Our press shop loads its punch presses by hand, and we want the operators away from the dies. We need a floor-mounted six-axis industrial robot arm, which our own fitters will run, maintain and repair.

1. It carries 6 kg, gripper included, at a reach of 1.5 m from its vertical turning axis to the tool flange. The load's centre of gravity may lie 80 mm in front of the flange.
2. It turns through at least 300° on its base. With full load at full reach, a quarter turn from stack to press takes 1.2 s at most.
3. Held level, the last 300 mm of the arm must enter a die opening 125 mm high and 250 mm wide.
4. The tool flange is to ISO 9409-1-40-4-M6. The arm offers the gripper air for a 6 mm tube and an 8-way M12 signal socket.
5. The control cabinet is bought separately. It supplies 220 V and 4 kVA. Its leads need a size 16B lever-locked bulkhead housing (EN 175301-801) and an MS3112E20-41S receptacle on the arm.
6. It stands on 420 mm square of concrete floor, mating plugs aside, weighs no more than 180 kg, and can be lifted by a hoist.
7. If power fails, it holds its load, and it still knows its position afterwards.
8. If the control fails, the base, shoulder and elbow axes must be stopped mechanically from full speed. Parts may be used up in doing so.
9. The air carries oil mist and metal dust. No motor, gear or plug on the moving arm may lie open.
10. Our fitters must be able to change any motor with the arm standing in place, and to renew a worn cable without rewiring the whole arm.
11. We expect to take 300 a year. This is a middle-priced machine: cost matters, but so does downtime.

The arm works inside a guard.

The designer's answer:

**What 6 kg at 1.5 m asks of each joint**

I set 620 mm from shoulder to elbow, a 140 mm rise to the forearm axis and 650 mm on to the wrist centre. The shoulder stands 180 mm forward of the waist. Stretched out, the flange is 1,597 mm from the waist axis.

The load's centre is then 1.50 m from the shoulder: 6 × 9.81 × 1.50 = 88 Nm. The links add an estimated 275 Nm, so the shoulder must hold about 363 Nm. The elbow holds about 113 Nm. At the bend axis the load asks 58.9 N × 0.215 m = 12.6 Nm, and the wrist's own weight about 1.6 Nm.

The waist carries no weight in torque, only inertia, about 52 kg m² stretched, without the motor's rotor (an estimate). At 140°/s a quarter turn takes 0.64 s plus one ramp. The 1.2 s allowed then needs 4.4 rad/s², or about 230 Nm.

**A one-sided arm, with the shoulder motor on its axis**

A forked shoulder would support the arm on both sides, but it needs a second bearing and closes both ends of the barrel. I hang the arm on the right. The left end stays open, and the 200 mm long shoulder motor comes out there under a cover.

The price is that cables can't pass through the shoulder and elbow axes. They cross in two outside conduit loops, which reach about 380 mm to the right of the waist axis. They can snag, so the cell must leave them room.

**Six drives, each at its own joint**

Wrist motors at the back of the forearm would need concentric shafts and bevel gears. A 0.75 kg motor at the wrist costs only 0.75 × 9.81 × 1.3 = 9.6 Nm at the shoulder, so I put them there.

Continuous torque is motor torque × ratio × efficiency (0.8 cycloidal, 0.7 strain wave), or the reducer's rating if that is lower:

- Waist: 1.5 kW, 122:1, taken as 450 Nm against 230.
- Shoulder: 2 kW, 120:1 at the case, limited by the reducer to 410 Nm against 363.
- Elbow: 750 W, 121:1, 230 Nm against 113.
- Roll: 400 W, 50:1, limited to 33 Nm against 14 with the wrist bent square.
- Bend: 100 W, 80:1, 17 Nm against 14.2.
- Flange: 100 W, 50:1, 11 Nm, which holds 6 kg up to 187 mm off its axis.

The three large joints use cycloidal reducers. The wrist uses size-20 strain-wave units with their own cross-roller bearings. The roll unit's bearing carries the whole forearm: about 90 Nm of tilting at rest and an estimated 165 as the elbow starts, against 187 allowed.

**A hollow waist**

A cable loop round the outside would sweep nearly a metre at floor level, among the scrap. I take the harness up the waist axis instead, through a tube of 40 mm bore inside a hollow reducer. The motor must then stand beside the tube. A 24-tooth pinion drives a 90-tooth gear, module 1.5, at 85.5 mm centres. A 100 mm motor frame clears the 45 mm tube by 13 mm; a 130 mm frame would overlap it by 2 mm.

**A wrist that fits the die opening**

The bend motor is 95 mm long and its reducer 22 mm. On the bend axis they would leave no room for the wrist in a fork 124 mm wide. The motor therefore lies across the forearm 125 mm further back and drives by a toothed belt, 1:1. The fork's cheeks are 104 mm high, and the side covers bring the width to 162 mm.

**Iron below, aluminium above**

Pedestal and turret are cast iron: no joint lifts them, and they need stiffness. Upper arm, elbow housing, forearm and wrist body are A356, aged to T6. An upper arm in iron with the same walls would weigh some 18 kg more. At 0.3 m that is about 50 Nm, all of the shoulder's margin.

The upper arm is a closed box against twist, with two covered hand holes of 100 × 60 mm. That inside needs a sand core, which a die-casting tool can't provide, and 300 a year wouldn't repay such tools for the other housings. So all housings are sand castings, mostly with 1.1° of draft, machined only at seats and joints. Round flanges, shafts and adapters are turned, small plates milled, and sheet parts laser-cut.

Twelve M8 screws on a 152 mm circle hold the arm to the shoulder reducer: 12 × 23 kN × 0.15 × 0.076 m = 3,150 Nm by friction. Hardened washers spread their load on the aluminium.

**Stopping a runaway axis**

Under the turret a cast lug meets a sleeved steel pin, 130 mm from the axis, at ±170.7°. The drive's peak of 1,200 Nm presses it with 9.2 kN. From full speed the pin is expected to bend and be renewed.

Shoulder and elbow stops outside the arm would be exposed and could pinch cables. They lie inside the ends of the upper arm: a steel dog runs in a track and meets a polyurethane buffer 2° past each end of the range. A stalled shoulder drive gives (1,000 + 363) Nm / 0.091 m = 15 kN, or 42 MPa on the 12 × 30 mm buffer. At the elbow it is (600 + 113) Nm / 0.062 m = 11.5 kN, or 50 MPa on 12 × 19 mm; the elbow's full-speed hit must still be worked out. A hit at full speed on the shoulder's is estimated at 277 J and 2,100 Nm. That fills the room the buffer can bulge into and brings the dog's neck close to its yield, so a drop test must confirm it.

With the arm's weight, such a hit tips the base with about 2,200 Nm. Four rear anchors at a mean lever of 0.33 m take 1.7 kN each.

**Fifteen lines through the waist**

Six motor cables, six encoder cables, earth, air and gripper signals form a 28 mm bundle. It twists over 580 mm at the waist: 170° / 0.58 m = 293° per metre, where the cable is rated 900. Round the roll shaft the wrist cables lie in a loose coil. At the bend axis three thin leads make 2.5 turns in a flat cassette. Saddles, rubber grips or clamps hold the lines on both sides of each joint that they cross.

The harness splits at plugs under the elbow cover and in the left cheek, so each of its three sections can be renewed alone.

**Building and repairing it**

Pedestal, turret, upper arm, elbow and forearm go on in that order. The shoulder, elbow and roll drives are built up on the bench and fitted as units. The harness is wired to its panel on the bench and fed through plug by plug. Then the reducers are greased, the axes zeroed with 4 mm pins, and the covers closed.

Later, the waist motor lifts out under the turret cover. The roll motor draws out behind its round cover, and the bend motor under a side cover. Shoulder and elbow motors come out under their covers too, the elbow's once the bar with the harness plugs is unscrewed. But the screw that ties each to its reducer's gear faces the upper arm, and behind a closed wall it could be reached only with the arm off. The arm's outer wall therefore has a hole on each of these two axes, and an M16 plug in it keeps the grease in. A key reaches the screw 48 mm deep at the shoulder and 61 mm at the elbow. The thread leaves 13.8 mm, so the screw comes out there too: its head is 10 mm across at most. The flange motor comes forward with its face plate, once its leads are unplugged through the wrist pivot.

**Check against the brief**

1. Load and reach: reach met, 1,597 mm. Torques hold on paper; the reducers' sizes and moment ratings must be confirmed with their supplier.
2. Turn: met, 340°. Quarter turn: about 1 s at continuous torque, to be tested.
3. Die opening: met, 104 × 162 mm.
4. Tool flange, air and signals: met; four M6 on a 40 mm circle, 50 h8 spigot, 25 H7 recess and 6 H7 pin hole, a union for 6 mm tube and an 8-way M12 socket.
5. Connectors: met; a 16B housing with pegs for the hood's levers, and an MS3112E20-41S. Supply: to be tested. The motors add up to 4.85 kW, so 4 kVA suffices only if they don't all work fully at once. The power over a press cycle must be worked out first, and the accelerations set to suit.
6. Floor: met; the plate is 370 mm square and the sockets end 201 mm behind the axis. Mass: about 150 kg, to be weighed. Hoist: met, two M12 threads for eye bolts to DIN 580, which carry 240 kg each at up to 45°.
7. Power failure: position met; every motor has an absolute encoder, and a battery keeps the turn count. Holding to be tested: every motor has a spring brake, and the shoulder's must hold at least 363 / 120 = 3 Nm.
8. Runaway: stops are fitted on all three axes; full-speed hits to be tested. The wrist axes have only the controller's limits, and so do poses in which the forearm could strike floor or base. Whether such a strike may use up the arm is a question to you, still open; if not, the stops must allow less travel.
9. Dirt: motors, gears and plugs are enclosed, except the gripper's own plug at its socket. That is a miss: plug and socket need a cover over both, which isn't in the model yet. Most covers have no gasket, so tightness against oil mist is to be tested, and any that leaks must get one.
10. Repair: met for cables and all six motors. The arm must be propped first, since each brake comes out with its motor. A prop can slip or be forgotten, so before the shoulder or elbow motor is loosened, the upper arm or forearm that it drives must hang in a hoist's sling: it could fall on your fitters. A warning plate on the motor's cover says so. The axis is zeroed again afterwards.
11. Volume: suits these processes. Price: not costed; it needs quotes for castings and drives before release.

design.py (build123d, millimetres) builds the pieces and their assembly, and ends with product, the parts list, where each made piece names the folder of its shop programs. Its other words: bodies: what moves as one, the first standing still; joins: how the copies of a body hold; joints: a tree, each at 0 in the pose drawn; stops: copies that meet at the end of a range; couples: gears, screws, belts and cables; cables: drawn only; order: each copy with the way it comes from, and how far; show: about six seconds of the product at work; stands: false if it is held, hung or bolted down; mounted: what a wall, door or bench holds; in_place: wound, tied or threaded where it sits; yearly: how many are made in a year; spec: the ratings, loads, sizes and flows of such a product; drives: what moves each axis; tools: tool points with their payload; unit: two parts of one bought reducer or screw. Part 1 of 5:

FILE: design.py
"""Six-axis press-tending arm: 6 kg at 1.5 m, all drives under covers. +y is forward, the upper arm is on the +x side."""

import math
from functools import cache
from typing import NamedTuple

from build123d import *


# ---------------------------------------------------------------- kinds of size

# Metric threads: pitch, head, key, clearance hole, counterbore
THREADS = {3: (0.5, 5.5, 2.5, 3.4, 6.5), 4: (0.7, 7, 3, 4.5, 8), 5: (0.8, 8.5, 4, 5.5, 9.5), 6: (1, 10, 5, 6.6, 11),
           8: (1.25, 13, 6, 9, 14), 10: (1.5, 16, 8, 11, 18), 12: (1.75, 18, 10, 13.5, 20)}
WASHERS = {6: (6.4, 12, 1.6), 8: (8.4, 16, 1.6)}  # ISO 7089: bore, outside, thickness


class Bolts(NamedTuple):
    """A set of screws, given on the joint face. grip: from that face up to the seats of their heads or washers; sunk: depth of their counterbores."""
    size: int
    length: int
    spots: list
    grip: float
    sunk: float = 0
    kind: str = "ISO4762"
    washer: bool = False

    @property
    def counterbore(self):
        return WASHERS[self.size][1] + 0.5 if self.washer else THREADS[self.size][4] + (self.kind == "ISO7380")

    @property
    def thread(self):
        return self.length - self.grip + 2 * THREADS[self.size][0]

    @property
    def drilled(self):
        return self.thread + 3 * THREADS[self.size][0]


class Servo(NamedTuple):
    """A flange servo motor; stator, brake and encoder are lengths behind the flange face. Its round sockets stand out by `plug`."""
    rating: str
    square: int
    corners: int
    flange: int
    spigot: int
    spigot_h: float
    shaft: int
    shaft_l: int
    key: int
    stator: int
    brake: int
    encoder: int
    plug: int
    socket: int
    bolts: Bolts
    end_screw: int
    grams: int


class Wave(NamedTuple):
    """A strain-wave unit with its own output bearing; z runs from the back of its flange to the output."""
    rating: str
    d: int
    flange: int
    body: int
    length: int
    hub: int
    output: int
    face: int
    cup: int
    centre: int
    cam: int
    case_bolts: Bolts
    output_bolts: Bolts
    grams: int


class Lid(NamedTuple):
    """A round motor cover whose screws lie in flutes."""
    d: int
    height: int
    edge: int
    bolts: Bolts


class Stop(NamedTuple):
    """A hard stop inside the upper arm, x along it. The other link's dog runs in a track, and meets a buffer on either side of a lug that is left standing there.
    inside: radius of lug and buffers; top, floor: their depths; buffer, dog: the angles that they span; middle: where the dog stands halfway through its travel."""
    x: int
    inside: int
    top: int
    floor: int
    buffer: int
    dog: int
    travel: list
    middle: float

    @property
    def lug(self):
        """Half the angle that the lug spans."""
        return 180 - (self.travel[1] - self.travel[0] + self.dog) / 2 - OVERRUN - self.buffer

    @property
    def track(self):
        return self.inside + BUFFER_W + BUFFER_PLAY

    @property
    def pin(self):
        return self.inside + BUFFER_W / 2

    @property
    def pins(self):
        return flanks(polar(self.pin, self.lug + BUFFER_PIN_ANGLE))

    @property
    def seat(self):
        """The floor of the track, with x through the lug."""
        return Plane((self.x, 0, self.floor), x_dir=(*polar(1, self.middle + 180), 0), z_dir=(0, 0, -1))


def polar(r, angle):
    return r * math.cos(math.radians(angle)), r * math.sin(math.radians(angle))


def ring(pcd, count, first=0):
    return tuple(polar(pcd / 2, first + k * 360 / count) for k in range(count))


def pairs(*spots):
    """Each spot and its twin across the y axis."""
    return [(side * x, y) for x, y in spots for side in (1, -1)]


def flanks(*spots):
    """Each spot and its twin across the x axis."""
    return [(x, side * y) for x, y in spots for side in (1, -1)]


def corners(x, y):
    return pairs((x, y), (x, -y))


def surface(z, way=1, at=Plane.XY):
    """The plane at height z on `at`, looking up (1) or down (-1)."""
    return Plane(at.origin + at.z_dir * z, x_dir=at.x_dir * way, z_dir=at.z_dir * way)


def radial(at, r, z, angle):
    """The face of a rim about the z axis of `at`, at that radius, height and angle."""
    return Plane(at.from_local_coords((*polar(r, angle), z)), x_dir=at.z_dir, z_dir=at.from_local_coords((*polar(1, angle), 0)) - at.origin)


# ---------------------------------------------------------------- axes and pose

SHOULDER_Y, SHOULDER_Z = 180, 370
UPPER_ARM, FOREARM_RISE, FOREARM = 620, 140, 650
LEAN, DROOP = 13, 15
SHOULDER_RANGE, ELBOW_RANGE = [LEAN - 85, LEAN + 155], [-105 - LEAN - DROOP, 70 - LEAN - DROOP]
OVERRUN = 2  # degrees from each end of those ranges to its hard stop
SIDE, ARM_GAP = 142, 2  # both barrels end at x = SIDE
DRAFT = math.tan(math.radians(1.1))
LEAD = 0.5  # lead-in chamfer
EDGE_BREAK = 0.3  # on the cut edges that a hand meets; those that the mill breaks are drawn sharp
SEAL_LEAD, SEAL_ANGLE = 2.5, 20  # lead-in of a bore that an O-ring enters: depth, angle to the axis
PLAY, WIDE_PLAY = 0.04, 0.12  # off a spigot; where its seat is too wide for a boring head
PILOT = 4  # depth of a locating recess
TIGHT, SLIP, FLOAT = 0.015, 0.03, 0.5  # a bearing: interference at the ring that turns under its load; play at the other, and room beside that one
PRESS, SOFT_PRESS, SQUEEZE = 0.04, 0.08, 0.3  # interference in steel and in acetal; rubber, a side
# A piece is centred by a round dowel or a spigot, and clocked by a diamond pin, which takes up 2.5 times its play either way in their distance.
# The play of its head, by its diameter; its lands
DIAMOND_PLAY, DIAMOND_LAND = {3: 0.02, 4: 0.02, 5: 0.02, 6: 0.03, 8: 0.06}, 0.2
# It must not turn, so its shank is p6 in H7, and is pressed down to the floor of its hole: the interference, the lead-in, and the room over the head
DIAMOND_TIGHT, DIAMOND_LEAD, DIAMOND_ROOM = {3: 0.01, 4: 0.016, 5: 0.016, 6: 0.016, 8: 0.02}, 0.7, 0.5
ZERO_D, ZERO_DEPTH = 4, 6  # reamed holes on both sides of each joint, which take a pin or a two-pin gauge when the axis is at its zero

# ---------------------------------------------------------------- bought drives

WAIST_MOTOR = Servo("1.5 kW 220 V 3000 rpm 4.8 Nm", 100, 135, 10, 95, 3, 19, 45, 6, 120, 35, 28, 14, 21, Bolts(8, 25, ring(115, 4, 45), 10), 6, 5600)
SHOULDER_MOTOR = Servo("2 kW 220 V 3000 rpm 6.4 Nm", 130, 162, 12, 110, 4, 22, 55, 8, 132, 40, 28, 11, 21, Bolts(8, 25, ring(145, 4, 45), 12), 6, 9000)
ELBOW_MOTOR = Servo("750 W 220 V 3000 rpm 2.4 Nm", 80, 104, 8, 70, 3, 19, 35, 6, 92, 34, 24, 10, 16, Bolts(5, 20, ring(90, 4, 45), 8), 5, 3200)
ROLL_MOTOR = Servo("400 W 220 V 3000 rpm 1.3 Nm", 60, 80, 7, 50, 3, 14, 30, 5, 78, 30, 22, 9, 12, Bolts(5, 16, ring(70, 4, 45), 7), 5, 1700)
WRIST_MOTOR = Servo("100 W 220 V 3000 rpm 0.32 Nm", 40, 54, 5, 30, 2.5, 8, 25, 0, 55, 22, 18, 1, 8, Bolts(4, 10, ring(46, 4, 45), 5), 3, 750)
FORK_MOTOR, ANGLED_SOCKET = WRIST_MOTOR._replace(plug=0), (6, 3, 12)  # the bend's has angled sockets on its end cap: how far apart from the middle, heel, mouth
SHAFT_FLAT = 0.5  # on 8 mm shafts, in place of a key
KEY_RISE = {5: 2, 6: 2.5, 8: 3}  # DIN 6885 keys, above the shaft
KEYWAY_PLAY = 0.3

# The strain-wave reducers are sized after SHG-20-2SO (roll) and CSD-20-2UH, the cycloidal ones after RV-50C, 42N and 25N, with flanges to suit the arm's bolt circles.
# Their teeth and small steps are left out
ROLL_WAVE = Wave("size 20, hat type, 50:1, 33 Nm, 187 Nm tilting", 90, 18, 78, 24, 56, 70, 26, 12, 45, 49, Bolts(3, 25, ring(84, 12, 15), 18), Bolts(3, 12, ring(62, 16), 6, 5), 900)
BEND_WAVE = Wave("flat size 20, flanged, with input shaft, 80:1, 24 Nm", 83, 9, 70, 22, 70, 58, 25.5, 14, 18, 53, Bolts(3, 16, ring(77, 12, 15), 9), Bolts(6, 12, ring(34, 8, 22.5), 5), 800)
FLANGE_WAVE = Wave("flat size 20, 50:1, 17 Nm", 70, 25.2, 70, 25.2, 70, 58, 25.7, 15, 18, 53, Bolts(3, 35, ring(64, 12, 15), 29.2), Bolts(6, 12, ring(34, 8, 22.5), 4.5, 6.5), 650)
BEND_SHAFT = 18  # input shaft, behind the flange
CENTRE_PILOT = 3  # of the plugs that enter the outputs' centre holes, and shut the grease in

# Hollow cycloidal reducer of the waist; heights from its carrier's face
RV1_Z, RV1_H, RV1_BORE, RV1_CARRIER, RV1_BODY, RV1_D = 65, 68, 48, 150, 182, 222
RV1_CASE_Z, RV1_FLANGE_Z, RV1_FLANGE_T = 6, 23, 22
RV1_SLEEVE, RV1_SLEEVE_Z, RV1_HEAD, RV1_HEAD_T, RV1_TOP = 64, 42, 86, 12, 88
RV1_CARRIER_BOLTS = Bolts(12, 70, ring(120, 6), 52, 16)
RV1_CASE_BOLTS = Bolts(10, 40, ring(204, 8, 22.5), RV1_FLANGE_T)
RV1_RATIO = 32.54  # input to carrier, both seen from the case
RV1_WAYS, RV_WAYS, RV_WAY_D = ring(120, 3, 30), ring(51, 3), 7  # where grease passes through the carriers, along their cranks

# Cycloidal reducer of the shoulder; heights from its carrier's face
RV2_H, RV2_CARRIER, RV2_BODY, RV2_D, RV2_FLANGE_Z, RV2_FACE = 64, 118, 138, 168, 14, 38
RV2_CARRIER_BOLTS = Bolts(10, 25, ring(88, 8, 22.5), 9, 11)

# Cycloidal reducer of the elbow; heights from the back of its flange
RV3_MOUTH = 66
RV3_H, RV3_PILOT, RV3_D, RV3_FLANGE_T, RV3_BODY, RV3_CASE_H, RV3_CARRIER = 58, 100, 133, 18, 110, 43, 108
RV_RATIO, INPUT_END = 121, 52  # the ratio is one less where the motor stands on the carrier

# Ball bearings (bore, outside, width) and lip seals (shaft, outside, width)
GEAR_BEARING, ROLL_BEARING, PIVOT_BEARING = (55, 72, 9), (80, 100, 10), (45, 58, 7)
TUBE_SEAL, INPUT_SEAL = (45, 60, 7), (35, 50, 8)
CORD, GROOVE_DEPTH, GROOVE_W = 2, 1.5, 2.8  # O-rings and their grooves in the reducers

# Each cycloidal reducer has a grease port at both of its ends, so that new grease drives the old out
GREASE_PLUG = (8, 10)
PORT_BOLT, PORT_RISER, PORT_ACCESS = Bolts(*GREASE_PLUG, [(0, 0)], -1), 5, 11
# Saddles that anchor the harness, and ring terminals of the earth leads, each under a screw of its own
CLAMP_R, CLAMP_W, CLAMP_T, CLAMP_FOOT = 14, 10, 1.2, 21
SHEET_CLAMP_BOLTS = Bolts(4, 6, flanks((0, CLAMP_FOOT)), CLAMP_T)
EARTH_BOLT, EARTH_LUG = Bolts(5, 10, [(0, 0)], 1), (5.3, 10, 1)

# The lines of the harness and their diameters, ten round five in the bundle, with the thin ones inside the waist's corner
LINES = {"Air": 6, "Shoulder encoder": 4.5, "Shoulder motor": 7, "Elbow encoder": 4.5, "Waist motor": 7, "Elbow motor": 6, "Roll motor": 5, "Waist encoder": 4.5, "Earth": 3.5, "Bend motor": 5,
         "Flange motor": 5, "Tool": 4.5, "Bend encoder": 4.5, "Roll encoder": 4.5, "Flange encoder": 4.5}

# ---------------------------------------------------------------- base

PLATE, PLATE_T, PLATE_CUT = 370, 19, 56  # faced from 20 mm plate
ANCHORS = Bolts(12, 40, corners(126, 165) + corners(165, 126), PLATE_T)
FOOT_D, FOOT_T, FOOT_FLAT, COLUMN_D, WELL_D = 260, 14, 109, 176, 84
FOOT_BOLTS = Bolts(10, 30, pairs(*(polar(114, a) for a in (-35, 15, 58))), FOOT_T - 2, 2)  # on spot faces
FOOT_DOWELS, FOOT_DOWEL = pairs(polar(114, -10)), (8, 16)  # a round dowel and a diamond pin
DRAIN_R, DRAIN_Z, DRAIN_ANGLE = 60, 48, 150  # under the waist reducer
TUNNEL_W, TUNNEL_TOP, TUNNEL_WALL, TUNNEL_RISE = 38, 66, 8, 0.25
BOX_W, BOX_REAR, BOX_FRONT, BOX_TOP, BOX_WALL, BOX_COLLAR = 136, -169, -118, 131, 7, 26
BOX_STEP, WAIST_ZERO_Z = 117, 127  # the box's roof where the turret's lug passes over it; the pin that enters that lug
PANEL_W, PANEL_H, PANEL_T, PANEL_Z = 132, 105, 3, 72
WINDOW_W, WINDOW_H, WINDOW_R = 108, 92, 6  # it leaves a sill of 7 over the floor plate
GASKET_T, GASKET_GAP, GASKET_W = 1.5, 1, 4  # foam, squeezed by a third; the panel's lies in a rebate round the window
PANEL_BOLTS = Bolts(4, 10, corners(61, 45), PANEL_T, kind="ISO7380")
# Power: bulkhead housing of size 16B (EN 175301-801)
POWER, POWER_FLANGE, POWER_BODY, POWER_CUTOUT, POWER_BACK = (0, -21.5), (113, 45), (93, 43, 29), (86, 35), 12
POWER_BOLTS = Bolts(4, 8, corners(103 / 2, 32 / 2), 4)
# Signals: box receptacle of MIL-DTL-26482, shell 20
SIGNAL, SIGNAL_D, SIGNAL_FLANGE, SIGNAL_NOSE, SIGNAL_BACK = (35, 27), 30.2, 36.5, (31.75, 14), 7
SIGNAL_BOLTS = Bolts(3, 6, corners(29.4 / 2, 29.4 / 2), 2.4)
PANEL_EARTH_BOLT, PANEL_EARTHS = EARTH_BOLT._replace(length=6), [(23, 5), (35, 5), (47, 5)]  # for pedestal, arm and supply
EARTH_SPOT = (-20, 82)  # on the box's front wall
TRAY_W, TRAY_T, TRAY_Z, TRAY_CLAMP_Y = 54, 3, 28.5, -114  # the tongue of the panel that the harness is clamped to
# The encoders' cell comes out with a lid of its own
CELL_LID, CELL_LID_SIZE, CELL_LID_T, CELL_HATCH = (-20, 26.5), (73, 46), 2, (64, 32)
CELL_LID_BOLTS = Bolts(3, 6, flanks((0, 19.5)), GASKET_GAP + CELL_LID_T, kind="ISO7380")
BOARD_W, BOARD_H, BOARD_T, STANDOFF_D, STANDOFF_L = 62, 30, 1.6, 4.2, 10
BOARD_BOLTS, BOARD_HOLE, BOARD_CORNER, BOARD_PLUG = Bolts(3, 6, pairs((27, 9)), BOARD_T), 3.2, 3, (-17.5, 9)
CELL, CELL_HOLES, CELL_HOLE = (-26, -6), [(2.75, 6), (49.25, -6)], 2.6  # AA holder Keystone 2460
# The waist's stop: a lug under the turret meets the buffer of a tough pin, 0.7 degrees past each end of the range. The pin stands the drive's 1,200 Nm (9 kN);
# at full speed and reach (155 J) it yields at 17 kN, gives 9 mm and is then renewed. Lug: width, outer radius, underside
STOP_R, STOP_TOP, STOP_D, STOP_TIP, STOP_SLEEVE, STOP_BLOCK, STOP_LUG = 130, 132, 25, 16, (24, 14), (96, 40, 40), (18, 140, 120)
STOP_BOLTS = Bolts(12, 45, pairs((34, 0)), 28, 12)
SKIRT_R, SKIRT_T, SKIRT_TOP, SKIRT_TAB, SKIRT_SEAM, SKIRT_FOOT_R = 159, 2, 133, 161, 0.3, 174
SKIRT_FOOT_SPOTS = [polar(167, a) for a in (-54, -18, 18, 54, 84)]
SKIRT_BOLTS = Bolts(4, 10, pairs(*SKIRT_FOOT_SPOTS), SKIRT_T, kind="ISO7380")
TAB_BOLTS = Bolts(4, 8, [(0, 0)], SKIRT_T, kind="ISO7380")
TAB_Y, TAB_Z = -154, 116
TUBE_BORE, TUBE_TOP, TUBE_FLANGE, TUBE_FLANGE_T = 40, 200, 78, 4
TUBE_BOLTS = Bolts(4, 12, ring(66, 4), TUBE_FLANGE_T)
LINER_BORE, LINER_L, LINER_COLLAR = 35, 20, (44, 3)  # bushes that keep the harness off the tube

# ---------------------------------------------------------------- turret

TURRET_R, TURRET_Z, TURRET_TOP, TURRET_WALL, TURRET_FLOOR = 160, 136, 292, 8, 146
FLAT_Z, FLAT_SLOPE, STEP_Y = 154, 12, 75  # where the flats begin; where the cover ends
WEB = [(72, 152), (117, 226), (186, 273)]  # the arc under the shoulder barrel
WEB_BLEND, WEB_EDGE = 10, 8
WEB_INSIDE = [(62, 154), (111, 232), (182, 282)]
BARREL_R = 102
BARREL_END, MOTOR_PLAY = -TURRET_R, 3  # the seam of the shoulder cover, and the room round the motor as it is drawn out there
BARREL_MOUTH, BARREL_LIP, BARREL_RING = 170, 150, 16  # under the shoulder cover
HATCH_W, HATCH_ANGLE = 200, 32  # opening in the barrel under the cover
COLLAR_D, CHAMBER_D, LOBE_D = 228, 148, 46  # seat of the waist reducer and room for its gears
MODULE, PINION_TEETH, GEAR_TEETH, BACKLASH = 1.5, 24, 90, 0.1
GEAR_CENTRES = MODULE * (PINION_TEETH + GEAR_TEETH) / 2
GEAR_W, PINION_W, PINION_HUB = 18, 22, (32, 20)
END_WASHER, PINION_PROUD = (6.6, 25, 5), 1  # a hardened washer spans the pinion's bore, which stands proud of the shaft's end so that the screw clamps it
GEAR_BOLTS = Bolts(5, 16, ring(75, 6), 8.5, 5.5)
DECK_Z, DECK_T, DECK_R, DECK_LAND = 175, 20, 90, 16  # the waist motor plate
DECK_CORNERS, DECK_CORNER_R = pairs((52, -108), (28, -118)), 22
DECK_BOLTS = Bolts(6, 25, pairs(polar(82, 65), polar(82, 20), polar(82, -18), (69, -72), (65, -112)), 13.5, 6.5)
DECK_DOWELS, DECK_DOWEL = pairs(polar(82, 42)), (6, 20)  # a round dowel and a diamond pin
GREASE_PLUGS = pairs(polar(58, 30))  # fill and vent
# The post that the harness comes down at, after it has risen on the waist's axis and arched over
POST_T, POST_X, POST_FOOT, POST_W, POST_HEAD, POST_CLAMP_Z = 3, 86, 46, 32, (54, 16), 112
POST_BOLTS = Bolts(5, 12, flanks((56, 9)), POST_T)
EYES, EYE_BOLT, EYE_BOSS, EYE_SEAT = (-95, 95), Bolts(12, 12, [(0, 0)], 0), (28, 84), 31  # plugged threads for eye bolts DIN 580; boss: across, inner radius
BARREL_ZERO = 118  # x of the zero holes in both barrels
HOOD_WALL, HOOD_SLOPE, HOOD_SHOULDER, HOOD_TOP, HOOD_BEVEL, HOOD_EDGE, HOOD_BOSS, HOOD_GAP = 5, 0.2, 380, 417, 38, 12, 18, 1.4
HOOD_BOLTS = Bolts(5, 16, pairs(polar(152, -56), (134, -55)), 7)
TURRET_EARTHS = [(129, -26), (129, -10)]  # on bosses inside the rim
HOOD_LIP, HOOD_SEAL_T = (2.5, 7), 2  # the lip along the barrel: height, width; the foam strip under it, which is squeezed to HOOD_GAP
SHOULDER_LID = Lid(2 * BARREL_R, 17, 7, Bolts(5, 16, ring(190, 6), 6))
ADAPTER2_D, ADAPTER2_FLANGE, ADAPTER2_BOSS, ADAPTER2_T = 194, 16, 166, 28
ADAPTER2_BOLTS = Bolts(6, 20, ring(180, 12, 15), 9.5, 6.5)
ADAPTER2_PORT = (18, 26.5)  # height of the grease port, and the radius where it rises to the reducer

CONDUIT_BORE, CORRUGATION = 31, (4.5, 2, 34)  # the conduit's grooves: pitch, width, diameter
CONDUIT_D, GLAND, GLAND_T, GLAND_BOSS, GLAND_H, GLAND_BORE, GLAND_SOCKET, GLAND_ROOT = 38, 88, 10, 64, 26, 33, 16, 3
GLAND_BOLTS = Bolts(5, 12, corners(32, 32), 4.5, 5.5)
GLAND_SET_Z, GLAND_SET = 19, (5, 16)  # its tip stands in a groove of the conduit
LOWER_GLAND = Plane((SIDE + 2, 8, 204), x_dir=(0, 1, 0), z_dir=(1, 0, 0))

# ---------------------------------------------------------------- upper arm

ARM_T = 82
# Outlines of the arm: height, shoulder radius, half widths at ARM_STATIONS, elbow radius
ARM_STATIONS = (115, 225, 340, 460, 550)
ARM_LEVELS = [(0, 103, (81, 65, 60, 63, 70), 76.5), (42, 102.2, (80.2, 64.2, 59.2, 62.2, 69.2), 75.7), (59, 101.8, (78, 59, 54, 57, 68), 75.3),
              (62, 101.7, (76, 53, 47, 51, 67), 75.2), (70, 101.5, (74, 52, 46, 50, 65), 75), (78, 97.5, (70, 49, 44, 47, 60), 70), (ARM_T, 90, (64, 45, 41, 43, 53), 61)]
# Outlines of its channel: height, half widths at CHANNEL_STATIONS
CHANNEL_STATIONS = (112, 235, 420, 532)
CHANNEL_LEVELS = [(0, (62, 50, 48, 54)), (40, (60.5, 48.5, 46.5, 52.5)), (56, (56, 43, 41, 47)), (72, (50, 35, 33, 40))]
CHANNEL_R, RIBS, RIB_T, RIB_Z, RIB_BOSS = 14, (235, 405), 7, 38, 16
# An inner wall closes the channel to a box against twist; it has a hand hole at each conduit
CHANNEL_WALL, HAND_HOLES, HAND_HOLE = 8, (196, 442), (100, 60, 16)
REBATE, REBATE_DEPTH, CHANNEL_COVER_T = 14, 5, 2
CHANNEL_BOLTS, CHANNEL_BOSS = Bolts(4, 10, corners(42, 37), CHANNEL_COVER_T, kind="ISO7380"), (14, 19)
CONDUIT_HOLES, BUSH_D, BUSH_L, BUSH_HOLE = (168, 463), 42, 10, 24
# Each conduit runs on through its grommet into a split flange inside the arm, whose ribs stand in two of its grooves
LOCK, LOCK_Z, LOCK_T, LOCK_RIB, LOCK_PLAY, LOCK_PAD = (48, 60, 8), 66, 12, 10, 0.2, (10, 30)  # rib: how far it ends from the split
LOCK_BOLTS = Bolts(4, 20, corners(11, 25), LOCK_T)
CLAMP_BOLTS = Bolts(4, 10, flanks(*((x, CLAMP_FOOT) for x in RIBS)), CLAMP_T)
ARM_EARTHS = [(213, -22), (427, -22)]
ARM_X = SIDE + ARM_GAP
HUB_SEAT, HEAD_SEAT = RV2_FACE - PILOT - ARM_GAP, RV3_H - ARM_GAP  # depths of the faces that the reducers are screwed to
HUB_DEPTH, HEAD_BORE = RV2_H - PILOT + 1, RV3_D + 4
HUB_PLAY = 0.26  # round the shoulder reducer's O-ring; the two pins centre the arm there
HUB_POCKET, HEAD_POCKET, ARM_END_WALL = 128, 66, 10
# Grease ports at the reducers' outputs, in the arm's two ends, and the zero holes, in its front edge: centre, radius of the rim, height, angle
ARM_PORTS, PORT_DEPTH = [(0, 102, 59, -165), (UPPER_ARM, 75.5, 63, -15)], 48
KEY_HOLES, KEY_PLUG = [(0, 0), (UPPER_ARM, 0)], (16, 16)  # on both axes, where a key reaches the end screws of the motors, and these come out
ARM_ZEROS = [(0, 103, 10, -90), (UPPER_ARM, 76.5, 10, -90)]
ARM_ZERO_DEPTHS = (8, ZERO_DEPTH)  # the shoulder's runs out into the track of its stop
SHOULDER_BOLTS = Bolts(8, 50, ring(152, 12), ARM_T - HUB_SEAT - 14, 14, washer=True)
ELBOW_BOLTS = Bolts(6, 25, ring(96, 12), ARM_T - HEAD_SEAT - 12, 12, washer=True)
# A round dowel and a diamond pin locate the arm on each reducer; at the elbow, dowel and spigot add 600 Nm in an emergency stop
SHOULDER_DOWELS, ELBOW_DOWELS, ARM_DOWEL = ring(153, 2, 15), ring(94, 2, 15), (8, 20)

# ---------------------------------------------------------------- hard stops of shoulder and elbow

SHOULDER_DOG_ANGLE, ELBOW_DOG_ANGLE = 240, 75  # on the turret and the elbow housing, from forward over the top
DOG_GAP = 1  # between a dog and what turns past it
SHOULDER_STOP = Stop(0, RV2_D // 2 + DOG_GAP, 0, 30, 34, 20, SHOULDER_RANGE, SHOULDER_DOG_ANGLE - 90 - LEAN + sum(SHOULDER_RANGE) / 2)
ELBOW_STOP = Stop(UPPER_ARM, RV3_BODY // 2 + DOG_GAP, 27, HEAD_SEAT - 10, 30, 100, ELBOW_RANGE, ELBOW_DOG_ANGLE - 90 - LEAN - DROOP - sum(ELBOW_RANGE) / 2)
# The buffers are polyurethane, 75 Shore D. Each stands with its heel against the lug, pressed onto a pin, and is renewed after a hit at speed
BUFFER_W, BUFFER_PLAY, BUFFER_CORNER, BUFFER_PIN, BUFFER_PIN_ANGLE = 12, 0.5, 3.5, (5, 16), 6
BAY_OUT, BAY_W, BAY_ANGLE, BAY_CORNER = 5, 28, 26, 8.5  # beside each buffer the track widens to a bay, which it bulges into
# The shoulder's dog is a post on a curved foot, which is let into the adapter. Foot: radii, span, corners; its ears: the angle where they begin, thickness
DOG_FOOT, DOG_EAR, DOG_NECK_R, DOG_POST_R, DOG_SUNK, DOG_PLAY = (70, 83, 60, 4), (19, 9), 5.5, 2, 6, 0.1
SHOULDER_DOG_BOLTS = Bolts(6, 20, flanks(polar(sum(DOG_FOOT[:2]) / 2, 24)), DOG_EAR[1])
# The elbow's dog stands on a ring under the reducer's case screws, and is cut down between its two ends for three longer ones: span, height
STOP_RING_T, DOG_SADDLE = 5, (76, 20)

# ---------------------------------------------------------------- elbow housing

ELBOW_R, ELBOW_END, ELBOW_WALL, ELBOW_MOUTH = 74, -48, 7, 118
ROLL_R, ROLL_REAR, ROLL_FRONT, ROLL_MOUTH, NECK_BLEND = 73, -46, 90, 116, 14
NECK_BORE, NECK_AT = (36, 40), (6, 5)  # the cable way between the barrels
ELBOW_LID = Lid(2 * ELBOW_R, 64, 10, Bolts(5, 16, ring(135, 6, 30), 7))
REAR_CAP = Lid(2 * ROLL_R, 36, 10, Bolts(5, 16, ring(133, 5, 90), 7))
LID_WALL, FLUTE = 4.5, 12
LABEL = (80, 40, 0.5)  # the warning plates on the covers of the shoulder and elbow motors
UPPER_GLAND = Plane((86, 34, FOREARM_RISE + 6), x_dir=(0, 1, 0), z_dir=(1, 0, 0))
GLAND_HOLE = (36, 46)  # the cable hole under it
# That flange squeezes a rubber grip onto the eleven lines; the grip's sleeve lines the hole. Seat: diameter, depth; sleeve: bore, end
GRIP_SEAT, GRIP_T, GRIP_SLEEVE, GRIP_HOLES = (46, 8), 9, (32, 27), ring(25, 8, 35) + ring(8.4, 3, 90)
GRIP_LINES = ("Roll motor", "Earth", "Bend motor", "Air", "Tool", "Elbow encoder", "Bend encoder", "Elbow motor", "Flange encoder", "Flange motor", "Roll encoder")
# The forearm's harness is plugged to the main one under the elbow cover, on a bar across the mouth: length, width, thickness
PLUG_BAR, PLUG_BAR_TURN, BREAK_SPOTS = (137, 20, 3), -30, flanks((0, 27))
PLUG_BAR_BOLTS = Bolts(4, 10, flanks((0, 63.5)), PLUG_BAR[2])
ADAPTER3_T, ADAPTER3_THROAT, ADAPTER3_SEAT, ADAPTER3_PORT = 20, 108, 20, (10, 31.5)
RV3_CASE_BOLTS = Bolts(5, 55, ring(121, 12, 15), STOP_RING_T + RV3_FLANGE_T + ADAPTER3_T)
ELBOW_DOG_BOLTS = Bolts(5, 70, RV3_CASE_BOLTS.spots[1:4], DOG_SADDLE[1] + RV3_FLANGE_T + ADAPTER3_T)
STOP_RING_BOLTS = RV3_CASE_BOLTS._replace(spots=[spot for spot in RV3_CASE_BOLTS.spots if spot not in ELBOW_DOG_BOLTS.spots])
ADAPTER4_D, ADAPTER4_T, ADAPTER4_THROAT, ADAPTER4_SUNK = 118, 16, 90, 28
NOTCH_W, NOTCH_H, NOTCH_R, NOTCH_CORNER = 36, 18, 54, 6  # the way under the roll reducer, in adapter and housing, which the wrist cables' plugs pass
ADAPTER4_BOLTS = Bolts(5, 20, pairs(*(polar(52, a) for a in (72, 28, -16, -60))), 10.5, 5.5)
ADAPTER4_Y = ROLL_FRONT - ADAPTER4_SUNK
NOSE_L, NOSE_CHAMBER, NOSE_LIP, NOSE_EDGE = 91, 74, (92, 2.5), 2
NOSE_BOLTS = Bolts(5, 50, ring(132, 8, 22.5), 39, NOSE_L - 39)
ELBOW_EARTHS, ROLL_ZERO = [polar(63, -18), polar(63, -90)], 80  # under the rear cap; y of the zero hole
# The pad on the left for a gripper's air and signals, and two threads for its valve
SERVICE_X, SERVICE_Y, SERVICE_RISE, SERVICE_PAD, SERVICE_DEPTH = -77, 14, 27, (88, 26), 27
OUTLETS = {"Air outlet": (-13, 14, 1), "Tool socket": (13, 16, 1.5)}  # place on the pad, thread, pitch
VALVE_BOLTS = Bolts(5, 8, pairs((35, 0)), 0)

# ---------------------------------------------------------------- forearm and wrist

ROLL_HUB_D, ROLL_HUB_T, ROLL_HUB_Y = 74, 11, ADAPTER4_Y + ADAPTER4_T + ROLL_WAVE.face  # it joins the reducer's output to the roll shaft
SHAFT_Y, SHAFT_PILOT, SHAFT_BOLTS = ROLL_HUB_Y + ROLL_HUB_T, 14, Bolts(6, 16, ring(32, 6), 8)
DRUM_D, SHAFT_BORE, SHAFT_SHOULDER, SHAFT_WINDOW, EDGING = 52, 44, (85, 4), (26, 45, 32), (1, 1.5)  # window: from, to, width; its edging: thickness, lip
COUPLING_Y, COUPLING_T, COUPLING_HUB, COUPLING_SPIGOT, COUPLING_BORE = 181, 10, 88, 90, 36  # the forearm's flange, which starts on the shaft's end
COUPLING_BOLTS = Bolts(6, 25, ring(62, 8, 22.5), 16)
COUPLING_DOWELS, FOREARM_DOWELS, ROLL_DOWEL = [(31, 0)], [(-63, 0)], (5, 12)  # diamond pins beside the spigots
# Rubber grips hold the wrist cables at both ends of their coil: in the notch, where the nose shuts one in, and squeezed between shaft and flange
WRIST_CABLES = (5, 4.5, 3, 4.5, 5)  # motor and encoder of the bend, earth, encoder and motor of the flange
NOTCH_GRIP_T, NOTCH_GRIP_PITCH = ADAPTER4_SUNK, 6.3
SHAFT_GRIP_D, SHAFT_GRIP_T, SHAFT_GRIP_SEAT, SHAFT_GRIP_HOLES = 50, 8, 7, [(6, -6), (6, 6), (0, 0), (-6, -6), (-6, 6)]
TUBE_Y, TUBE_FLANGE_D, TUBE_FLANGE_H, TUBE_WALL = 193, 140, 11, 6
FOREARM_BOLTS = Bolts(6, 20, pairs(*(polar(63, a) for a in (60, 80, -60, -80))), TUBE_FLANGE_H)  # above and below, where a long bit passes the fork
FOREARM_ROUND = [(110, TUBE_Y), (110, 290), (98, 442), (132, 462), (190, 565)]  # diameter, y: the tube, its taper, the shoulder of the wrist housing
CLIP_BOLTS, CLIP_Z = Bolts(5, 8, pairs((44, 474)), 0), 41.2  # threads on top, for a hose clip
FOREARM_SIDE = [(375, 62), (425, 45), (500, 39)]  # y, half height: the flats above and below
FORK, CHEEK_R, CHEEK_IN, CHEEK_FLOOR, THROAT_Y = 62, 52, 40, 48, 564  # half widths
POCKET_Y, POCKET_H, POCKET_R = 485, 28, 42
PULLEY_TEETH, BELT_PITCH, BELT_L, BELT_W, BELT_T = 18, 5, 340, 9, 1.6  # HTD 5M
PULLEY_D, PULLEY_W, PULLEY_RIM, PULLEY_RIM_T, PULLEY_X, PULLEY_GROOVE, PULLEY_SET = 27.5, 12.5, 33, 1.5, 62.5, (3.2, 2.2), (4, 6)
PULLEY_TIP_R = 0.5  # on both sides of each tooth, after ISO 13050 H5M
BEND_MOTOR_Y = FOREARM - (BELT_L - PULLEY_TEETH * BELT_PITCH) / 2
FORK_WINDOWS = {1: (50, 45, -2.5), -1: (60, 45, -7.5)}  # each side: length, height, shift from the motor
SLIDE, SLIDE_CORNER, SLIDE_T, SLIDE_TRAVEL = (76, 45), 8, 5, 3  # the bend motor's plate
SLIDE_BOLTS = Bolts(4, 12, corners(32, 12), SLIDE_T)
CHEEK_Y, CHEEK_T, CHEEK_WALL = 476, 5, 4  # side cover
CHEEK_RIB, CHEEK_BOSS = (19, 24), (12, 39)  # its rib and its round boss: height, half width
CHEEK_RECESS = (84.5, 3)  # for the cassette
CHEEK_BOLTS = Bolts(4, 12, flanks((-140, 33.5), (-70, 33.5), polar(46.5, 50)) + [(46.5, 0)], CHEEK_T - 0.5, 0.5, "ISO7380")
PIVOT_D, PIVOT_T, PIVOT_PILOT, PIVOT_BORE = 72, 4, 50, 38
PIVOT_BOLTS = Bolts(4, 8, ring(61, 4, 45), 1.8, 2.2, "ISO7380")
# The wrist's three leads cross the bend side by side, as a loose spiral in a cassette on the left cheek. Heights count from the middle of the fork
WRIST_LEADS = {"Earth": 2.5, "Flange motor": 3.5, "Flange encoder": 3}
CASSETTE_D, CASSETTE_BORE, CASSETTE_FLOOR, CASSETTE_TOP, CASSETTE_PLAY = 83, 80, 53.5, 63, 0.2
# At each end they lie in a curved groove, a little shallower than they are, and are clamped there: by a strap on the cassette's snout, and by the cap of the pivot bush
LEAD_GROOVE, ENTRY_R, ENTRY_CENTRE = (3.6, 8.6), 16, 54  # width, depth; the entry's radius, and how far its centre lies from the axis
STRAP, STRAP_X = (10, 30, 2), -49
STRAP_BOLTS = Bolts(4, 25, flanks((STRAP_X, 10)), CASSETTE_TOP + STRAP[2] - CHEEK_FLOOR)
# The pivot bush runs in the pivot and goes in up to its collar; the tips of two screws in the wrist body stand in its holes, and turn it
SPOOL_D, SPOOL_COLLAR, SPOOL_START, SPOOL_BORES = 37.6, 41, 23.5, [(22, 48), (30, 42)]
SPOOL_GROOVE, SPOOL_ANGLE = (8, 12.5), -20  # how far the groove's centre lies from the axis, and its radius; where it begins
DOG_BOLT, DOG_X, DOG_R, DOG_HOLE = Bolts(3, 25, [(0, 0)], 10, 5), 26, 30, 3.1
CAP_D, CAP_T, CAP_BOLTS = 79, 1, Bolts(3, 8, ring(30, 3, SPOOL_ANGLE), 1, kind="ISO7380")
PLUG_Y, PLUG_SIZE, FOREARM_EARTHS, BEND_ZERO = 560.5, (14, 36), flanks((585, 20)), (44, 17)  # in the left cheek
PLUG_CLAMP_BOLTS = SHEET_CLAMP_BOLTS._replace(length=8)
WRIST, WRIST_R, WRIST_FRONT, WRIST_ROOM, WRIST_ACCESS = 76, 44, 72, (-22.5, 22.5, 30), 44.5  # room: from x, to x, half height; the bore that the reducer's screws go in by
WRIST_EARTH_Y = -31  # the room's flat rear wall
FACE_T = 12
FACE_BOLTS = Bolts(5, 16, corners(31, 31), 6.5, 5.5)
FACE_DOWELS, FACE_DOWEL = flanks((0, 34)), (4, 12)  # a round dowel and a diamond pin
TOOL_HUB_D, TOOL_HUB_T, TOOL_HUB_RIM = 57, 11, 3
TOOL_HUB_BOLTS, TOOL_DOWELS, TOOL_DOWEL = Bolts(4, 10, ring(16, 6), 4), [polar(21.5, -90)], (3, 8)  # a diamond pin beside the spigot
# ISO 9409-1-40-4-M6: 50 h8 outside, 25 H7 recess, 6 H7 dowel hole
TOOL_D, TOOL_PLAY, TOOL_T, TOOL_RECESS, TOOL_PIN = 50, 0.03, 14, 25, (6, 8)
TOOL_BOLTS = Bolts(6, 8, ring(40, 4, 45), 0)
TOOL_PINS = [polar(20, 90)]

# ---------------------------------------------------------------- frames

SHOULDER = Plane((0, SHOULDER_Y, SHOULDER_Z), x_dir=(0, 1, 0), z_dir=(1, 0, 0))
ARM = Plane((ARM_X, SHOULDER_Y, SHOULDER_Z), x_dir=(0, *polar(1, 90 + LEAN)), z_dir=(1, 0, 0))
ARM_HEAD = Plane.XY.shift_origin((UPPER_ARM, 0, 0))
ARM_REBATES = [Plane((x, 0, REBATE_DEPTH), x_dir=(1, 0, 0), z_dir=(0, 0, -1)) for x in HAND_HOLES]
ARM_STOPS = {"Shoulder": SHOULDER_STOP, "Elbow": ELBOW_STOP}
DOG_SEAT = Plane((0, 0, ADAPTER2_T - DOG_SUNK), x_dir=(*polar(1, SHOULDER_DOG_ANGLE), 0), z_dir=(0, 0, 1))  # in the shoulder adapter
ARM_RIBS = Plane((0, 0, RIB_Z), x_dir=(1, 0, 0), z_dir=(0, 0, -1))
ARM_LUGS = [ARM_RIBS.shift_origin((*spot, RIB_Z)) for spot in ARM_EARTHS]
ARM_LOCKS = [Plane((x, 0, LOCK_Z), x_dir=(1, 0, 0), z_dir=(0, 0, -1)) for x in CONDUIT_HOLES]
PORTS, ARM_ZERO_FACES = ([radial(Plane.XY.shift_origin((x, 0, 0)), *rim) for x, *rim in rims] for rims in (ARM_PORTS, ARM_ZEROS))
ELBOW = Pos(ARM.from_local_coords((UPPER_ARM, 0, -ARM_X))) * Rot(-DROOP, 0, 0)
FORE = ELBOW * Pos(0, 0, FOREARM_RISE)
HAND = FORE * Pos(0, FOREARM, 0)
ALONG = Plane((0, 0, 0), x_dir=(-1, 0, 0), z_dir=(0, 1, 0))  # z along the forearm, y up
ROLL = Plane((0, 0, FOREARM_RISE), x_dir=ALONG.x_dir, z_dir=ALONG.z_dir)  # in the elbow housing
BEND = Plane.YZ.shift_origin((0, FOREARM, 0))  # in the forearm
BEND_MOTOR = Plane.YZ.shift_origin((0, BEND_MOTOR_Y, 0))
PANEL = Plane((0, BOX_REAR, PANEL_Z), x_dir=(1, 0, 0), z_dir=(0, -1, 0))
BASE_LUG = Plane((EARTH_SPOT[0], BOX_FRONT - BOX_WALL - 3, EARTH_SPOT[1]), x_dir=(1, 0, 0), z_dir=(0, -1, 0))  # on the box's front wall
PANEL_LUGS = [Plane((*spot, 0), x_dir=(-1, 0, 0), z_dir=(0, 0, -1)) for spot in PANEL_EARTHS]  # on the panel's inner face
TURRET_LUGS = [Plane.XY.shift_origin((*spot, 0)).offset(TURRET_TOP) for spot in TURRET_EARTHS]
TRAY = Plane((0, TRAY_CLAMP_Y, TRAY_Z), x_dir=(0, 1, 0), z_dir=(0, 0, 1))
STOP = Plane.XY.shift_origin((0, STOP_R, 0)).offset(PLATE_T)
DRAIN = radial(Plane.XY, COLUMN_D / 2 + 1, DRAIN_Z, DRAIN_ANGLE)
WAIST_ZEROS = [radial(Plane.XY, r, WAIST_ZERO_Z, -90) for r in (-BOX_REAR, STOP_LUG[1])]
POST_CLAMP = Plane((POST_X, 0, POST_CLAMP_Z), x_dir=(0, 0, 1), z_dir=(1, 0, 0))  # on the post
EYE_FACES = [radial(SHOULDER, BARREL_R, x, 90) for x in EYES]
SERVICE = Plane((SERVICE_X, SERVICE_Y, FOREARM_RISE + SERVICE_RISE), x_dir=(0, 1, 0), z_dir=(-1, 0, 0))  # on the elbow housing
ELBOW_LUGS = [Plane((x, ROLL_REAR, FOREARM_RISE + z), x_dir=(1, 0, 0), z_dir=(0, -1, 0)) for x, z in ELBOW_EARTHS]
PLUG_BAR_SEAT = Plane((ELBOW_END, 0, 0), x_dir=(0, *polar(1, PLUG_BAR_TURN)), z_dir=(-1, 0, 0))
PLUG_SEAT, *FOREARM_LUGS = (Plane((-CHEEK_FLOOR, *spot), x_dir=(0, 1, 0), z_dir=(-1, 0, 0)) for spot in ((PLUG_Y, 0), *FOREARM_EARTHS))
WRIST_LUG, DOG_FACES = surface(WRIST_EARTH_Y, 1, ALONG), [radial(Plane.YZ, DOG_R, -DOG_X, angle) for angle in (90, -90)]  # in the wrist body
TABS = [surface(side * BOX_W / 2, side, Plane.YZ.shift_origin((0, TAB_Y, TAB_Z))) for side in (1, -1)]
CASE_SEAT = RV1_Z + RV1_FLANGE_Z + RV1_FLANGE_T  # where the turret sits on its reducer
GEAR_Z = RV1_Z + RV1_TOP
WAIST_MOTOR_AT = Plane.XY.shift_origin((0, -GEAR_CENTRES, 0))


def cheek(x, side):
    """A face of the fork's cheek on that side, about the bend axis, with x forward."""
    return Plane((side * x, FOREARM, 0), x_dir=(0, 1, 0), z_dir=(side, 0, 0))


# ---------------------------------------------------------------- features

UP = (Align.CENTER, Align.CENTER, Align.MIN)

def chamfered(points):
    """An outline of (diameter, z); a third number breaks that corner."""
    out = []
    for k, (d, z, *size) in enumerate(points):
        for d2, z2, *_ in (points[k - 1], points[(k + 1) % len(points)]) if size else ():
            part = size[0] / math.hypot((d2 - d) / 2, z2 - z)
            out.append((d + (d2 - d) * part, z + (z2 - z) * part))
        if not size:
            out.append((d, z))
    return out


def polygon(points, at=Plane.XY, radius=0):
    turn = sum(a[0] * b[1] - a[1] * b[0] for a, b in zip(points, points[1:] + points[:1]))
    with BuildSketch(at) as sketch:
        Polygon(*(points if turn > 0 else points[::-1]), align=None)
        if radius:
            fillet(sketch.vertices(), radius)
    return sketch.sketch


def rounded(width, height, radius, at=Plane.XY, centre=(0, 0)):
    with BuildSketch(at) as sketch:
        with Locations(centre):
            RectangleRounded(width, height, radius)
    return sketch.sketch


def sector(inside, outside, start, end, at=Plane.XY, radius=0):
    """The part of a ring between two radii and two angles."""
    with BuildSketch(at) as sketch:
        with BuildLine():
            for r in (inside, outside):
                CenterArc((0, 0), r, start, end - start)
            for angle in (start, end):
                Line(polar(inside, angle), polar(outside, angle))
        make_face()
        if radius:
            fillet(sketch.vertices(), radius)
    return sketch.sketch


def turned(points, at=Plane.XY, mode=Mode.ADD):
    """Revolves an outline of (diameter, z) about the z axis of `at`."""
    half = polygon([(d / 2, z) for d, z in chamfered(points)], Plane(at.origin, x_dir=at.x_dir, z_dir=-at.y_dir))
    revolve(half, Axis(at.origin, at.z_dir), mode=mode)


def rod(d, start, end, at=Plane.XY, spots=((0, 0),), mode=Mode.ADD):
    with Locations(*(at.location * Pos(x, y, min(start, end)) for x, y in spots)):
        Cylinder(d / 2, abs(end - start), align=UP, mode=mode)


def drill(at, spots, d, depth):
    rod(d, -depth, 0, at, spots, Mode.SUBTRACT)


def dowel_depth(dowel):
    return dowel[1] / 2 + 1


def dowel_holes(at, spots, dowel):
    """Blind reamed holes, each for one half of a dowel."""
    drill(at, spots, dowel[0], dowel_depth(dowel))


def zero_hole(at, depth=ZERO_DEPTH):
    drill(at, [(0, 0)], ZERO_D, depth)


def bore(at, *steps):
    """A stepped bore into a face: (diameter, depth), widest first, each with its lead-in."""
    points, top = [(0, 0)], 0
    for d, depth in steps:
        points += [(d + 2 * LEAD, -top), (d, -top - LEAD), (d, -depth)]
        top = depth
    turned(points + [(0, -top)], at, Mode.SUBTRACT)


def seal_lead(at, d):
    """The long lead-in of a bore that an O-ring enters."""
    turned([(0, 0), (d + 2 * SEAL_LEAD * math.tan(math.radians(SEAL_ANGLE)), 0), (d, -SEAL_LEAD), (0, -SEAL_LEAD)], at, Mode.SUBTRACT)


def tap(bolts, at, through=0):
    """The threads for a set of screws, under the joint face `at`."""
    drill(at, bolts.spots, bolts.size, through or bolts.thread)
    if not through:
        drill(at, bolts.spots, bolts.size - THREADS[bolts.size][0], bolts.drilled)


def clear(bolts, at):
    """The clearance holes and counterbores for a set of screws, over the joint face `at`."""
    rod(THREADS[bolts.size][3], 0, bolts.grip, at, bolts.spots, Mode.SUBTRACT)
    if bolts.sunk:
        rod(bolts.counterbore, bolts.grip, bolts.grip + bolts.sunk, at, bolts.spots, Mode.SUBTRACT)


def grease_port(at, depth):
    """The thread for a plug, and the way behind it."""
    tap(PORT_BOLT, at)
    drill(at, PORT_BOLT.spots, PORT_BOLT.size - THREADS[PORT_BOLT.size][0], depth)


def keyway(motor, start, end):
    """The bore and keyway that take a motor's shaft."""
    with BuildSketch(Plane.XY.offset(start)) as sketch:
        Circle(motor.shaft / 2)
        if motor.key:
            Rectangle(motor.shaft / 2 + KEY_RISE[motor.key] + KEYWAY_PLAY, motor.key, align=(Align.MIN, Align.CENTER))
        else:
            split(bisect_by=Plane.YZ.offset(motor.shaft / 2 - SHAFT_FLAT), keep=Keep.BOTTOM)
    extrude(sketch.sketch, end - start, mode=Mode.SUBTRACT)


def gear_teeth(teeth, z):
    """Involute teeth, 20 degrees, with one tooth on +x."""
    pitch = MODULE * teeth / 2
    base, root, tip = pitch * math.cos(math.radians(20)), pitch - 1.25 * MODULE, pitch + MODULE
    involute = lambda r: math.tan(a := math.acos(min(base / r, 1))) - a
    half = lambda r: math.degrees((math.pi * MODULE / 2 - BACKLASH) / (2 * pitch) + involute(pitch) - involute(r))
    radii = [root + (tip - root) * k / 4 for k in range(5)]
    with BuildSketch(Plane.XY.offset(z)) as sketch:
        with BuildLine():
            for k in range(teeth):
                middle, step = k * 360 / teeth, 360 / teeth
                Spline(*(polar(r, middle - half(r)) for r in radii))
                Line(polar(tip, middle - half(tip)), polar(tip, middle + half(tip)))
                Spline(*(polar(r, middle + half(r)) for r in radii))
                Line(polar(root, middle + half(root)), polar(root, middle + step - half(root)))
        make_face()
    return sketch.sketch


# ---------------------------------------------------------------- base


def plate_outline():
    a, b = PLATE / 2, PLATE / 2 - PLATE_CUT
    return polygon([(a, -b), (a, b), (b, a), (-b, a), (-a, b), (-a, -b), (-b, -a), (b, -a)], radius=10)


def make_floor_plate():
    """The top is milled flat, and the pedestal's seat is left bare. The underside is grouted to the floor."""
    with BuildPart() as plate:
        extrude(plate_outline(), PLATE_T)
        clear(ANCHORS, Plane.XY)
        tap(FOOT_BOLTS, surface(PLATE_T), through=PLATE_T)
        tap(STOP_BOLTS, STOP, through=PLATE_T)
        tap(SKIRT_BOLTS, surface(PLATE_T))
        dowel_holes(surface(PLATE_T), FOOT_DOWELS, FOOT_DOWEL)
    return plate.part


def tunnel(wall, z):
    """The cable way from the connector box, narrowing between the reducer's screws. Behind the column its roof rises over the harness's saddle."""
    rear, knee, top = BOX_FRONT - 20, -COLUMN_D / 2, TUNNEL_TOP - TUNNEL_WALL + wall
    side = [(WINDOW_W / 2 - 6 + wall, rear), (WINDOW_W / 2 - 6 + wall, BOX_FRONT), (TUNNEL_W / 2 + wall, -65), (TUNNEL_W / 2 + wall, 0)]
    with BuildPart() as way:
        extrude(polygon(side + [(-x, y) for x, y in side[::-1]], surface(z)), BOX_STEP - z, taper=1.1 * bool(wall))
        extrude(polygon([(0, z), (0, top), (knee, top), (rear, top + (knee - rear) * TUNNEL_RISE), (rear, z)], Plane.YZ), BOX_W, both=True, mode=Mode.INTERSECT)
    return way.part


def box_collar():
    """The rear end of the connector box, from the side."""
    front, lean = BOX_REAR + BOX_COLLAR, (BOX_TOP - PLATE_T) * DRAFT
    return polygon([(BOX_REAR, PLATE_T), (front, PLATE_T), (front - lean, BOX_TOP), (BOX_REAR, BOX_TOP)], Plane.YZ)


@cache
def pedestal_skin():
    foot, rim = PLATE_T + FOOT_T, RV1_Z + PILOT
    with BuildPart() as skin:
        turned([(0, PLATE_T), (FOOT_D, PLATE_T), (FOOT_D - 1, foot, 2), (COLUMN_D + 2, foot, 4), (COLUMN_D, rim), (0, rim)])
        split(bisect_by=Plane((0, FOOT_FLAT, PLATE_T), z_dir=(0, 1, 1.5 * DRAFT)), keep=Keep.BOTTOM)
        add(tunnel(TUNNEL_WALL, PLATE_T))
        extrude(rounded(BOX_W - 2, BOX_FRONT - BOX_REAR - 6, 6, surface(PLATE_T), (0, (BOX_FRONT + BOX_REAR) / 2 + 3)), BOX_STEP - PLATE_T, taper=1.1)
        extrude(rounded(BOX_W - 6, 44, 6, surface(PLATE_T), (0, BOX_FRONT)), FOOT_T, taper=1.1)
        extrude(box_collar(), BOX_W / 2, both=True)
    return skin.part


@cache
def pedestal_room():
    with BuildPart() as room:
        rod(WELL_D, PLATE_T - 5, RV1_Z + 10)
        add(tunnel(0, PLATE_T - 5))
        for depth, top in ((BOX_FRONT - BOX_REAR - 2 * BOX_WALL - 3, BOX_STEP - BOX_WALL), (BOX_COLLAR - 2 * BOX_WALL - 1, PANEL_Z + WINDOW_H / 2 + 1)):
            extrude(rounded(WINDOW_W + 2, depth, 5, surface(PLATE_T - 5), (0, BOX_REAR + BOX_WALL + depth / 2)), top - PLATE_T + 5)
    return room.part


def box_window(grow=0, at=PANEL):
    return rounded(WINDOW_W + 2 * grow, WINDOW_H + 2 * grow, WINDOW_R + grow, at)


DRAIN_DEPTH = COLUMN_D / 2 + 4 - DRAIN_R


def make_pedestal():
    with BuildPart() as pedestal:
        add(pedestal_skin())
        add(pedestal_room(), mode=Mode.SUBTRACT)
        bore(surface(RV1_Z + PILOT), (RV1_CARRIER, PILOT))
        extrude(box_window(), -BOX_WALL - 3, mode=Mode.SUBTRACT)
        extrude(box_window(GASKET_W + LEAD), -GASKET_GAP, mode=Mode.SUBTRACT)
        tap(RV1_CARRIER_BOLTS, surface(RV1_Z))
        grease_port(DRAIN, DRAIN_DEPTH)
        drill(surface(RV1_Z), [polar(DRAIN_R, DRAIN_ANGLE)], PORT_RISER, RV1_Z - DRAIN_Z)
        clear(FOOT_BOLTS, surface(PLATE_T))
        dowel_holes(surface(PLATE_T, -1), FOOT_DOWELS, FOOT_DOWEL)
        tap(EARTH_BOLT, BASE_LUG, through=BOX_WALL + 3)
        tap(PANEL_BOLTS, PANEL)
        zero_hole(WAIST_ZEROS[0], BOX_COLLAR)
        for tab in TABS:
            tap(TAB_BOLTS, tab)
    return pedestal.part


def make_stop_block():
    length, width, height = STOP_BLOCK
    with BuildPart() as block:
        extrude(rounded(length, width, 16), height)
        bore(surface(height), (STOP_D, height))
        clear(STOP_BOLTS, Plane.XY)
    return block.part


STOP_L = STOP_TOP - PLATE_T
STOP_PIN = [(0, 0), (STOP_D + PRESS, 0, 1), (STOP_D + PRESS, STOP_L - STOP_SLEEVE[1], 1), (STOP_TIP, STOP_L - STOP_SLEEVE[1]), (STOP_TIP, STOP_L, 1), (0, STOP_L)]


def make_stop_pin():
    with BuildPart() as pin:
        turned(STOP_PIN)
    return pin.part


def on_panel(spot):
    return Plane.XY.shift_origin((*spot, 0)).offset(PANEL_T)


def panel_cutouts():
    return [rounded(*POWER_CUTOUT, 2, centre=POWER), rounded(*CELL_HATCH, 2, centre=CELL_LID)]


PANEL_THREADS = [(POWER_BOLTS, POWER), (SIGNAL_BOLTS, SIGNAL), (CELL_LID_BOLTS, CELL_LID), *((PANEL_EARTH_BOLT, spot) for spot in PANEL_EARTHS)]


def make_panel():
    """The seats of the earth lugs and of both sockets are left bare."""
    with BuildPart() as panel:
        extrude(rounded(PANEL_W, PANEL_H, 5), PANEL_T)
        for cutout in panel_cutouts():
            extrude(cutout, PANEL_T, mode=Mode.SUBTRACT)
        drill(surface(PANEL_T), [SIGNAL], SIGNAL_D + 0.5, PANEL_T)
        clear(PANEL_BOLTS, Plane.XY)
        for bolts, spot in PANEL_THREADS:
            tap(bolts, on_panel(spot), through=PANEL_T)
    return panel.part


def make_panel_gasket():
    """Both gaskets are self-adhesive, and are drawn before they are squeezed."""
    with BuildPart() as gasket:
        extrude(box_window(GASKET_W, Plane.XY), GASKET_T)
        extrude(box_window(0, Plane.XY), GASKET_T, mode=Mode.SUBTRACT)
    return gasket.part


def make_lid_gasket():
    with BuildPart() as gasket:
        extrude(rounded(*CELL_LID_SIZE, 4), GASKET_T)
        extrude(rounded(*CELL_HATCH, 2), GASKET_T, mode=Mode.SUBTRACT)
        clear(CELL_LID_BOLTS, Plane.XY)
    return gasket.part


def tray_outline():
    """From its saddle, at the origin, back to the panel."""
    with BuildSketch() as sketch:
        with Locations((CLAMP_W - 2, 0)):
            Rectangle(TRAY_CLAMP_Y - BOX_REAR + CLAMP_W - 2, TRAY_W, align=(Align.MAX, Align.CENTER))
        fillet(sketch.vertices().group_by(Axis.X)[-1], 5)
    return sketch.sketch


def make_harness_tray():
    with BuildPart() as tray:
        extrude(tray_outline(), TRAY_T)
        tap(SHEET_CLAMP_BOLTS, surface(TRAY_T), through=TRAY_T)
    return tray.part


def make_battery_lid():
    with BuildPart() as lid:
        extrude(rounded(*CELL_LID_SIZE, 4), CELL_LID_T)
        clear(CELL_LID_BOLTS, Plane.XY)
        drill(surface(CELL_LID_T), BOARD_BOLTS.spots, STANDOFF_D, CELL_LID_T)
    return lid.part


def make_battery_board():
    with BuildPart() as board:
        extrude(rounded(BOARD_W, BOARD_H, BOARD_CORNER), BOARD_T)
        drill(surface(BOARD_T), BOARD_BOLTS.spots, BOARD_HOLE, BOARD_T)
        drill(surface(BOARD_T), [(CELL[0] + x, CELL[1] + y) for x, y in CELL_HOLES], CELL_HOLE, BOARD_T)
    return board.part


SKIRT_H = SKIRT_TOP - PLATE_T - SKIRT_T
# The tab leaves the shell round this centre, with an inner radius of one thickness
SKIRT_KNEE = (BOX_W / 2 + 2 * SKIRT_T, -math.sqrt((SKIRT_R + SKIRT_T) ** 2 - (BOX_W / 2 + 2 * SKIRT_T) ** 2))


def make_skirt(side):
    """The blank is brushed on both faces before it is rolled, which breaks its edges. The lower edge is welded to its foot."""
    x, y = SKIRT_KNEE
    knee = math.degrees(math.atan2(y, x))
    seam = 90 - math.degrees(SKIRT_SEAM / SKIRT_R)
    with BuildPart() as skirt:
        with BuildSketch():
            with BuildLine():
                for r, bend in ((SKIRT_R, SKIRT_T), (SKIRT_R - SKIRT_T, 2 * SKIRT_T)):
                    ThreePointArc(polar(r, seam), (r, 0), polar(r, knee))
                    RadiusArc(polar(r, knee), (x - bend, y), -bend)
                    Line((x - bend, y), (x - bend, -SKIRT_TAB))
                Line(polar(SKIRT_R, seam), polar(SKIRT_R - SKIRT_T, seam))
                Line((x - SKIRT_T, -SKIRT_TAB), (x - 2 * SKIRT_T, -SKIRT_TAB))
            make_face()
        extrude(amount=SKIRT_H, dir=(0, 0, 1))
        ends = skirt.edges().filter_by(Axis.Z).sort_by(Axis.Y)
        chamfer(ends[:2] + ends[-2:] + skirt.edges().group_by(Axis.Z)[-1].filter_by(lambda e: e.length > 1.2 * SKIRT_T or e.geom_type != GeomType.LINE), EDGE_BREAK)
        clear(TAB_BOLTS, Plane((BOX_W / 2, TAB_Y, TAB_Z - PLATE_T - SKIRT_T), z_dir=(1, 0, 0)))
        if side < 0:
            drill(radial(Plane.XY, SKIRT_R, DRAIN_Z - PLATE_T - SKIRT_T, 180 - DRAIN_ANGLE), [(0, 0)], PORT_ACCESS, 2 * SKIRT_T)
            mirror(about=Plane.YZ, mode=Mode.REPLACE)
    return skirt.part


def make_right_skirt():
    return make_skirt(1)


def make_left_skirt():
    return make_skirt(-1)


def skirt_foot_outline():
    with BuildSketch() as sketch:
        Circle(SKIRT_FOOT_R)
        Circle(SKIRT_R - 2 * SKIRT_T, mode=Mode.SUBTRACT)
        add(polygon([(SKIRT_SEAM, PLATE), (SKIRT_SEAM, 0), (BOX_W / 2 + 0.5, 0), (BOX_W / 2 + 0.5, -PLATE), (PLATE, -PLATE), (PLATE, PLATE)]), mode=Mode.INTERSECT)
    return sketch.sketch


def make_skirt_foot():
    with BuildPart() as foot:
        extrude(skirt_foot_outline(), SKIRT_T)
        clear(SKIRT_BOLTS._replace(spots=SKIRT_FOOT_SPOTS), Plane.XY)
    return foot.part


CABLE_TUBE = [(TUBE_BORE, -TUBE_FLANGE_T, LEAD), (TUBE_FLANGE, -TUBE_FLANGE_T, LEAD), (TUBE_FLANGE, 0), (RV1_BORE - PLAY, 0), (RV1_BORE - PLAY, 6), (TUBE_SEAL[0], 8),
              (TUBE_SEAL[0], TUBE_TOP - RV1_Z, 1), (TUBE_BORE, TUBE_TOP - RV1_Z, LEAD)]
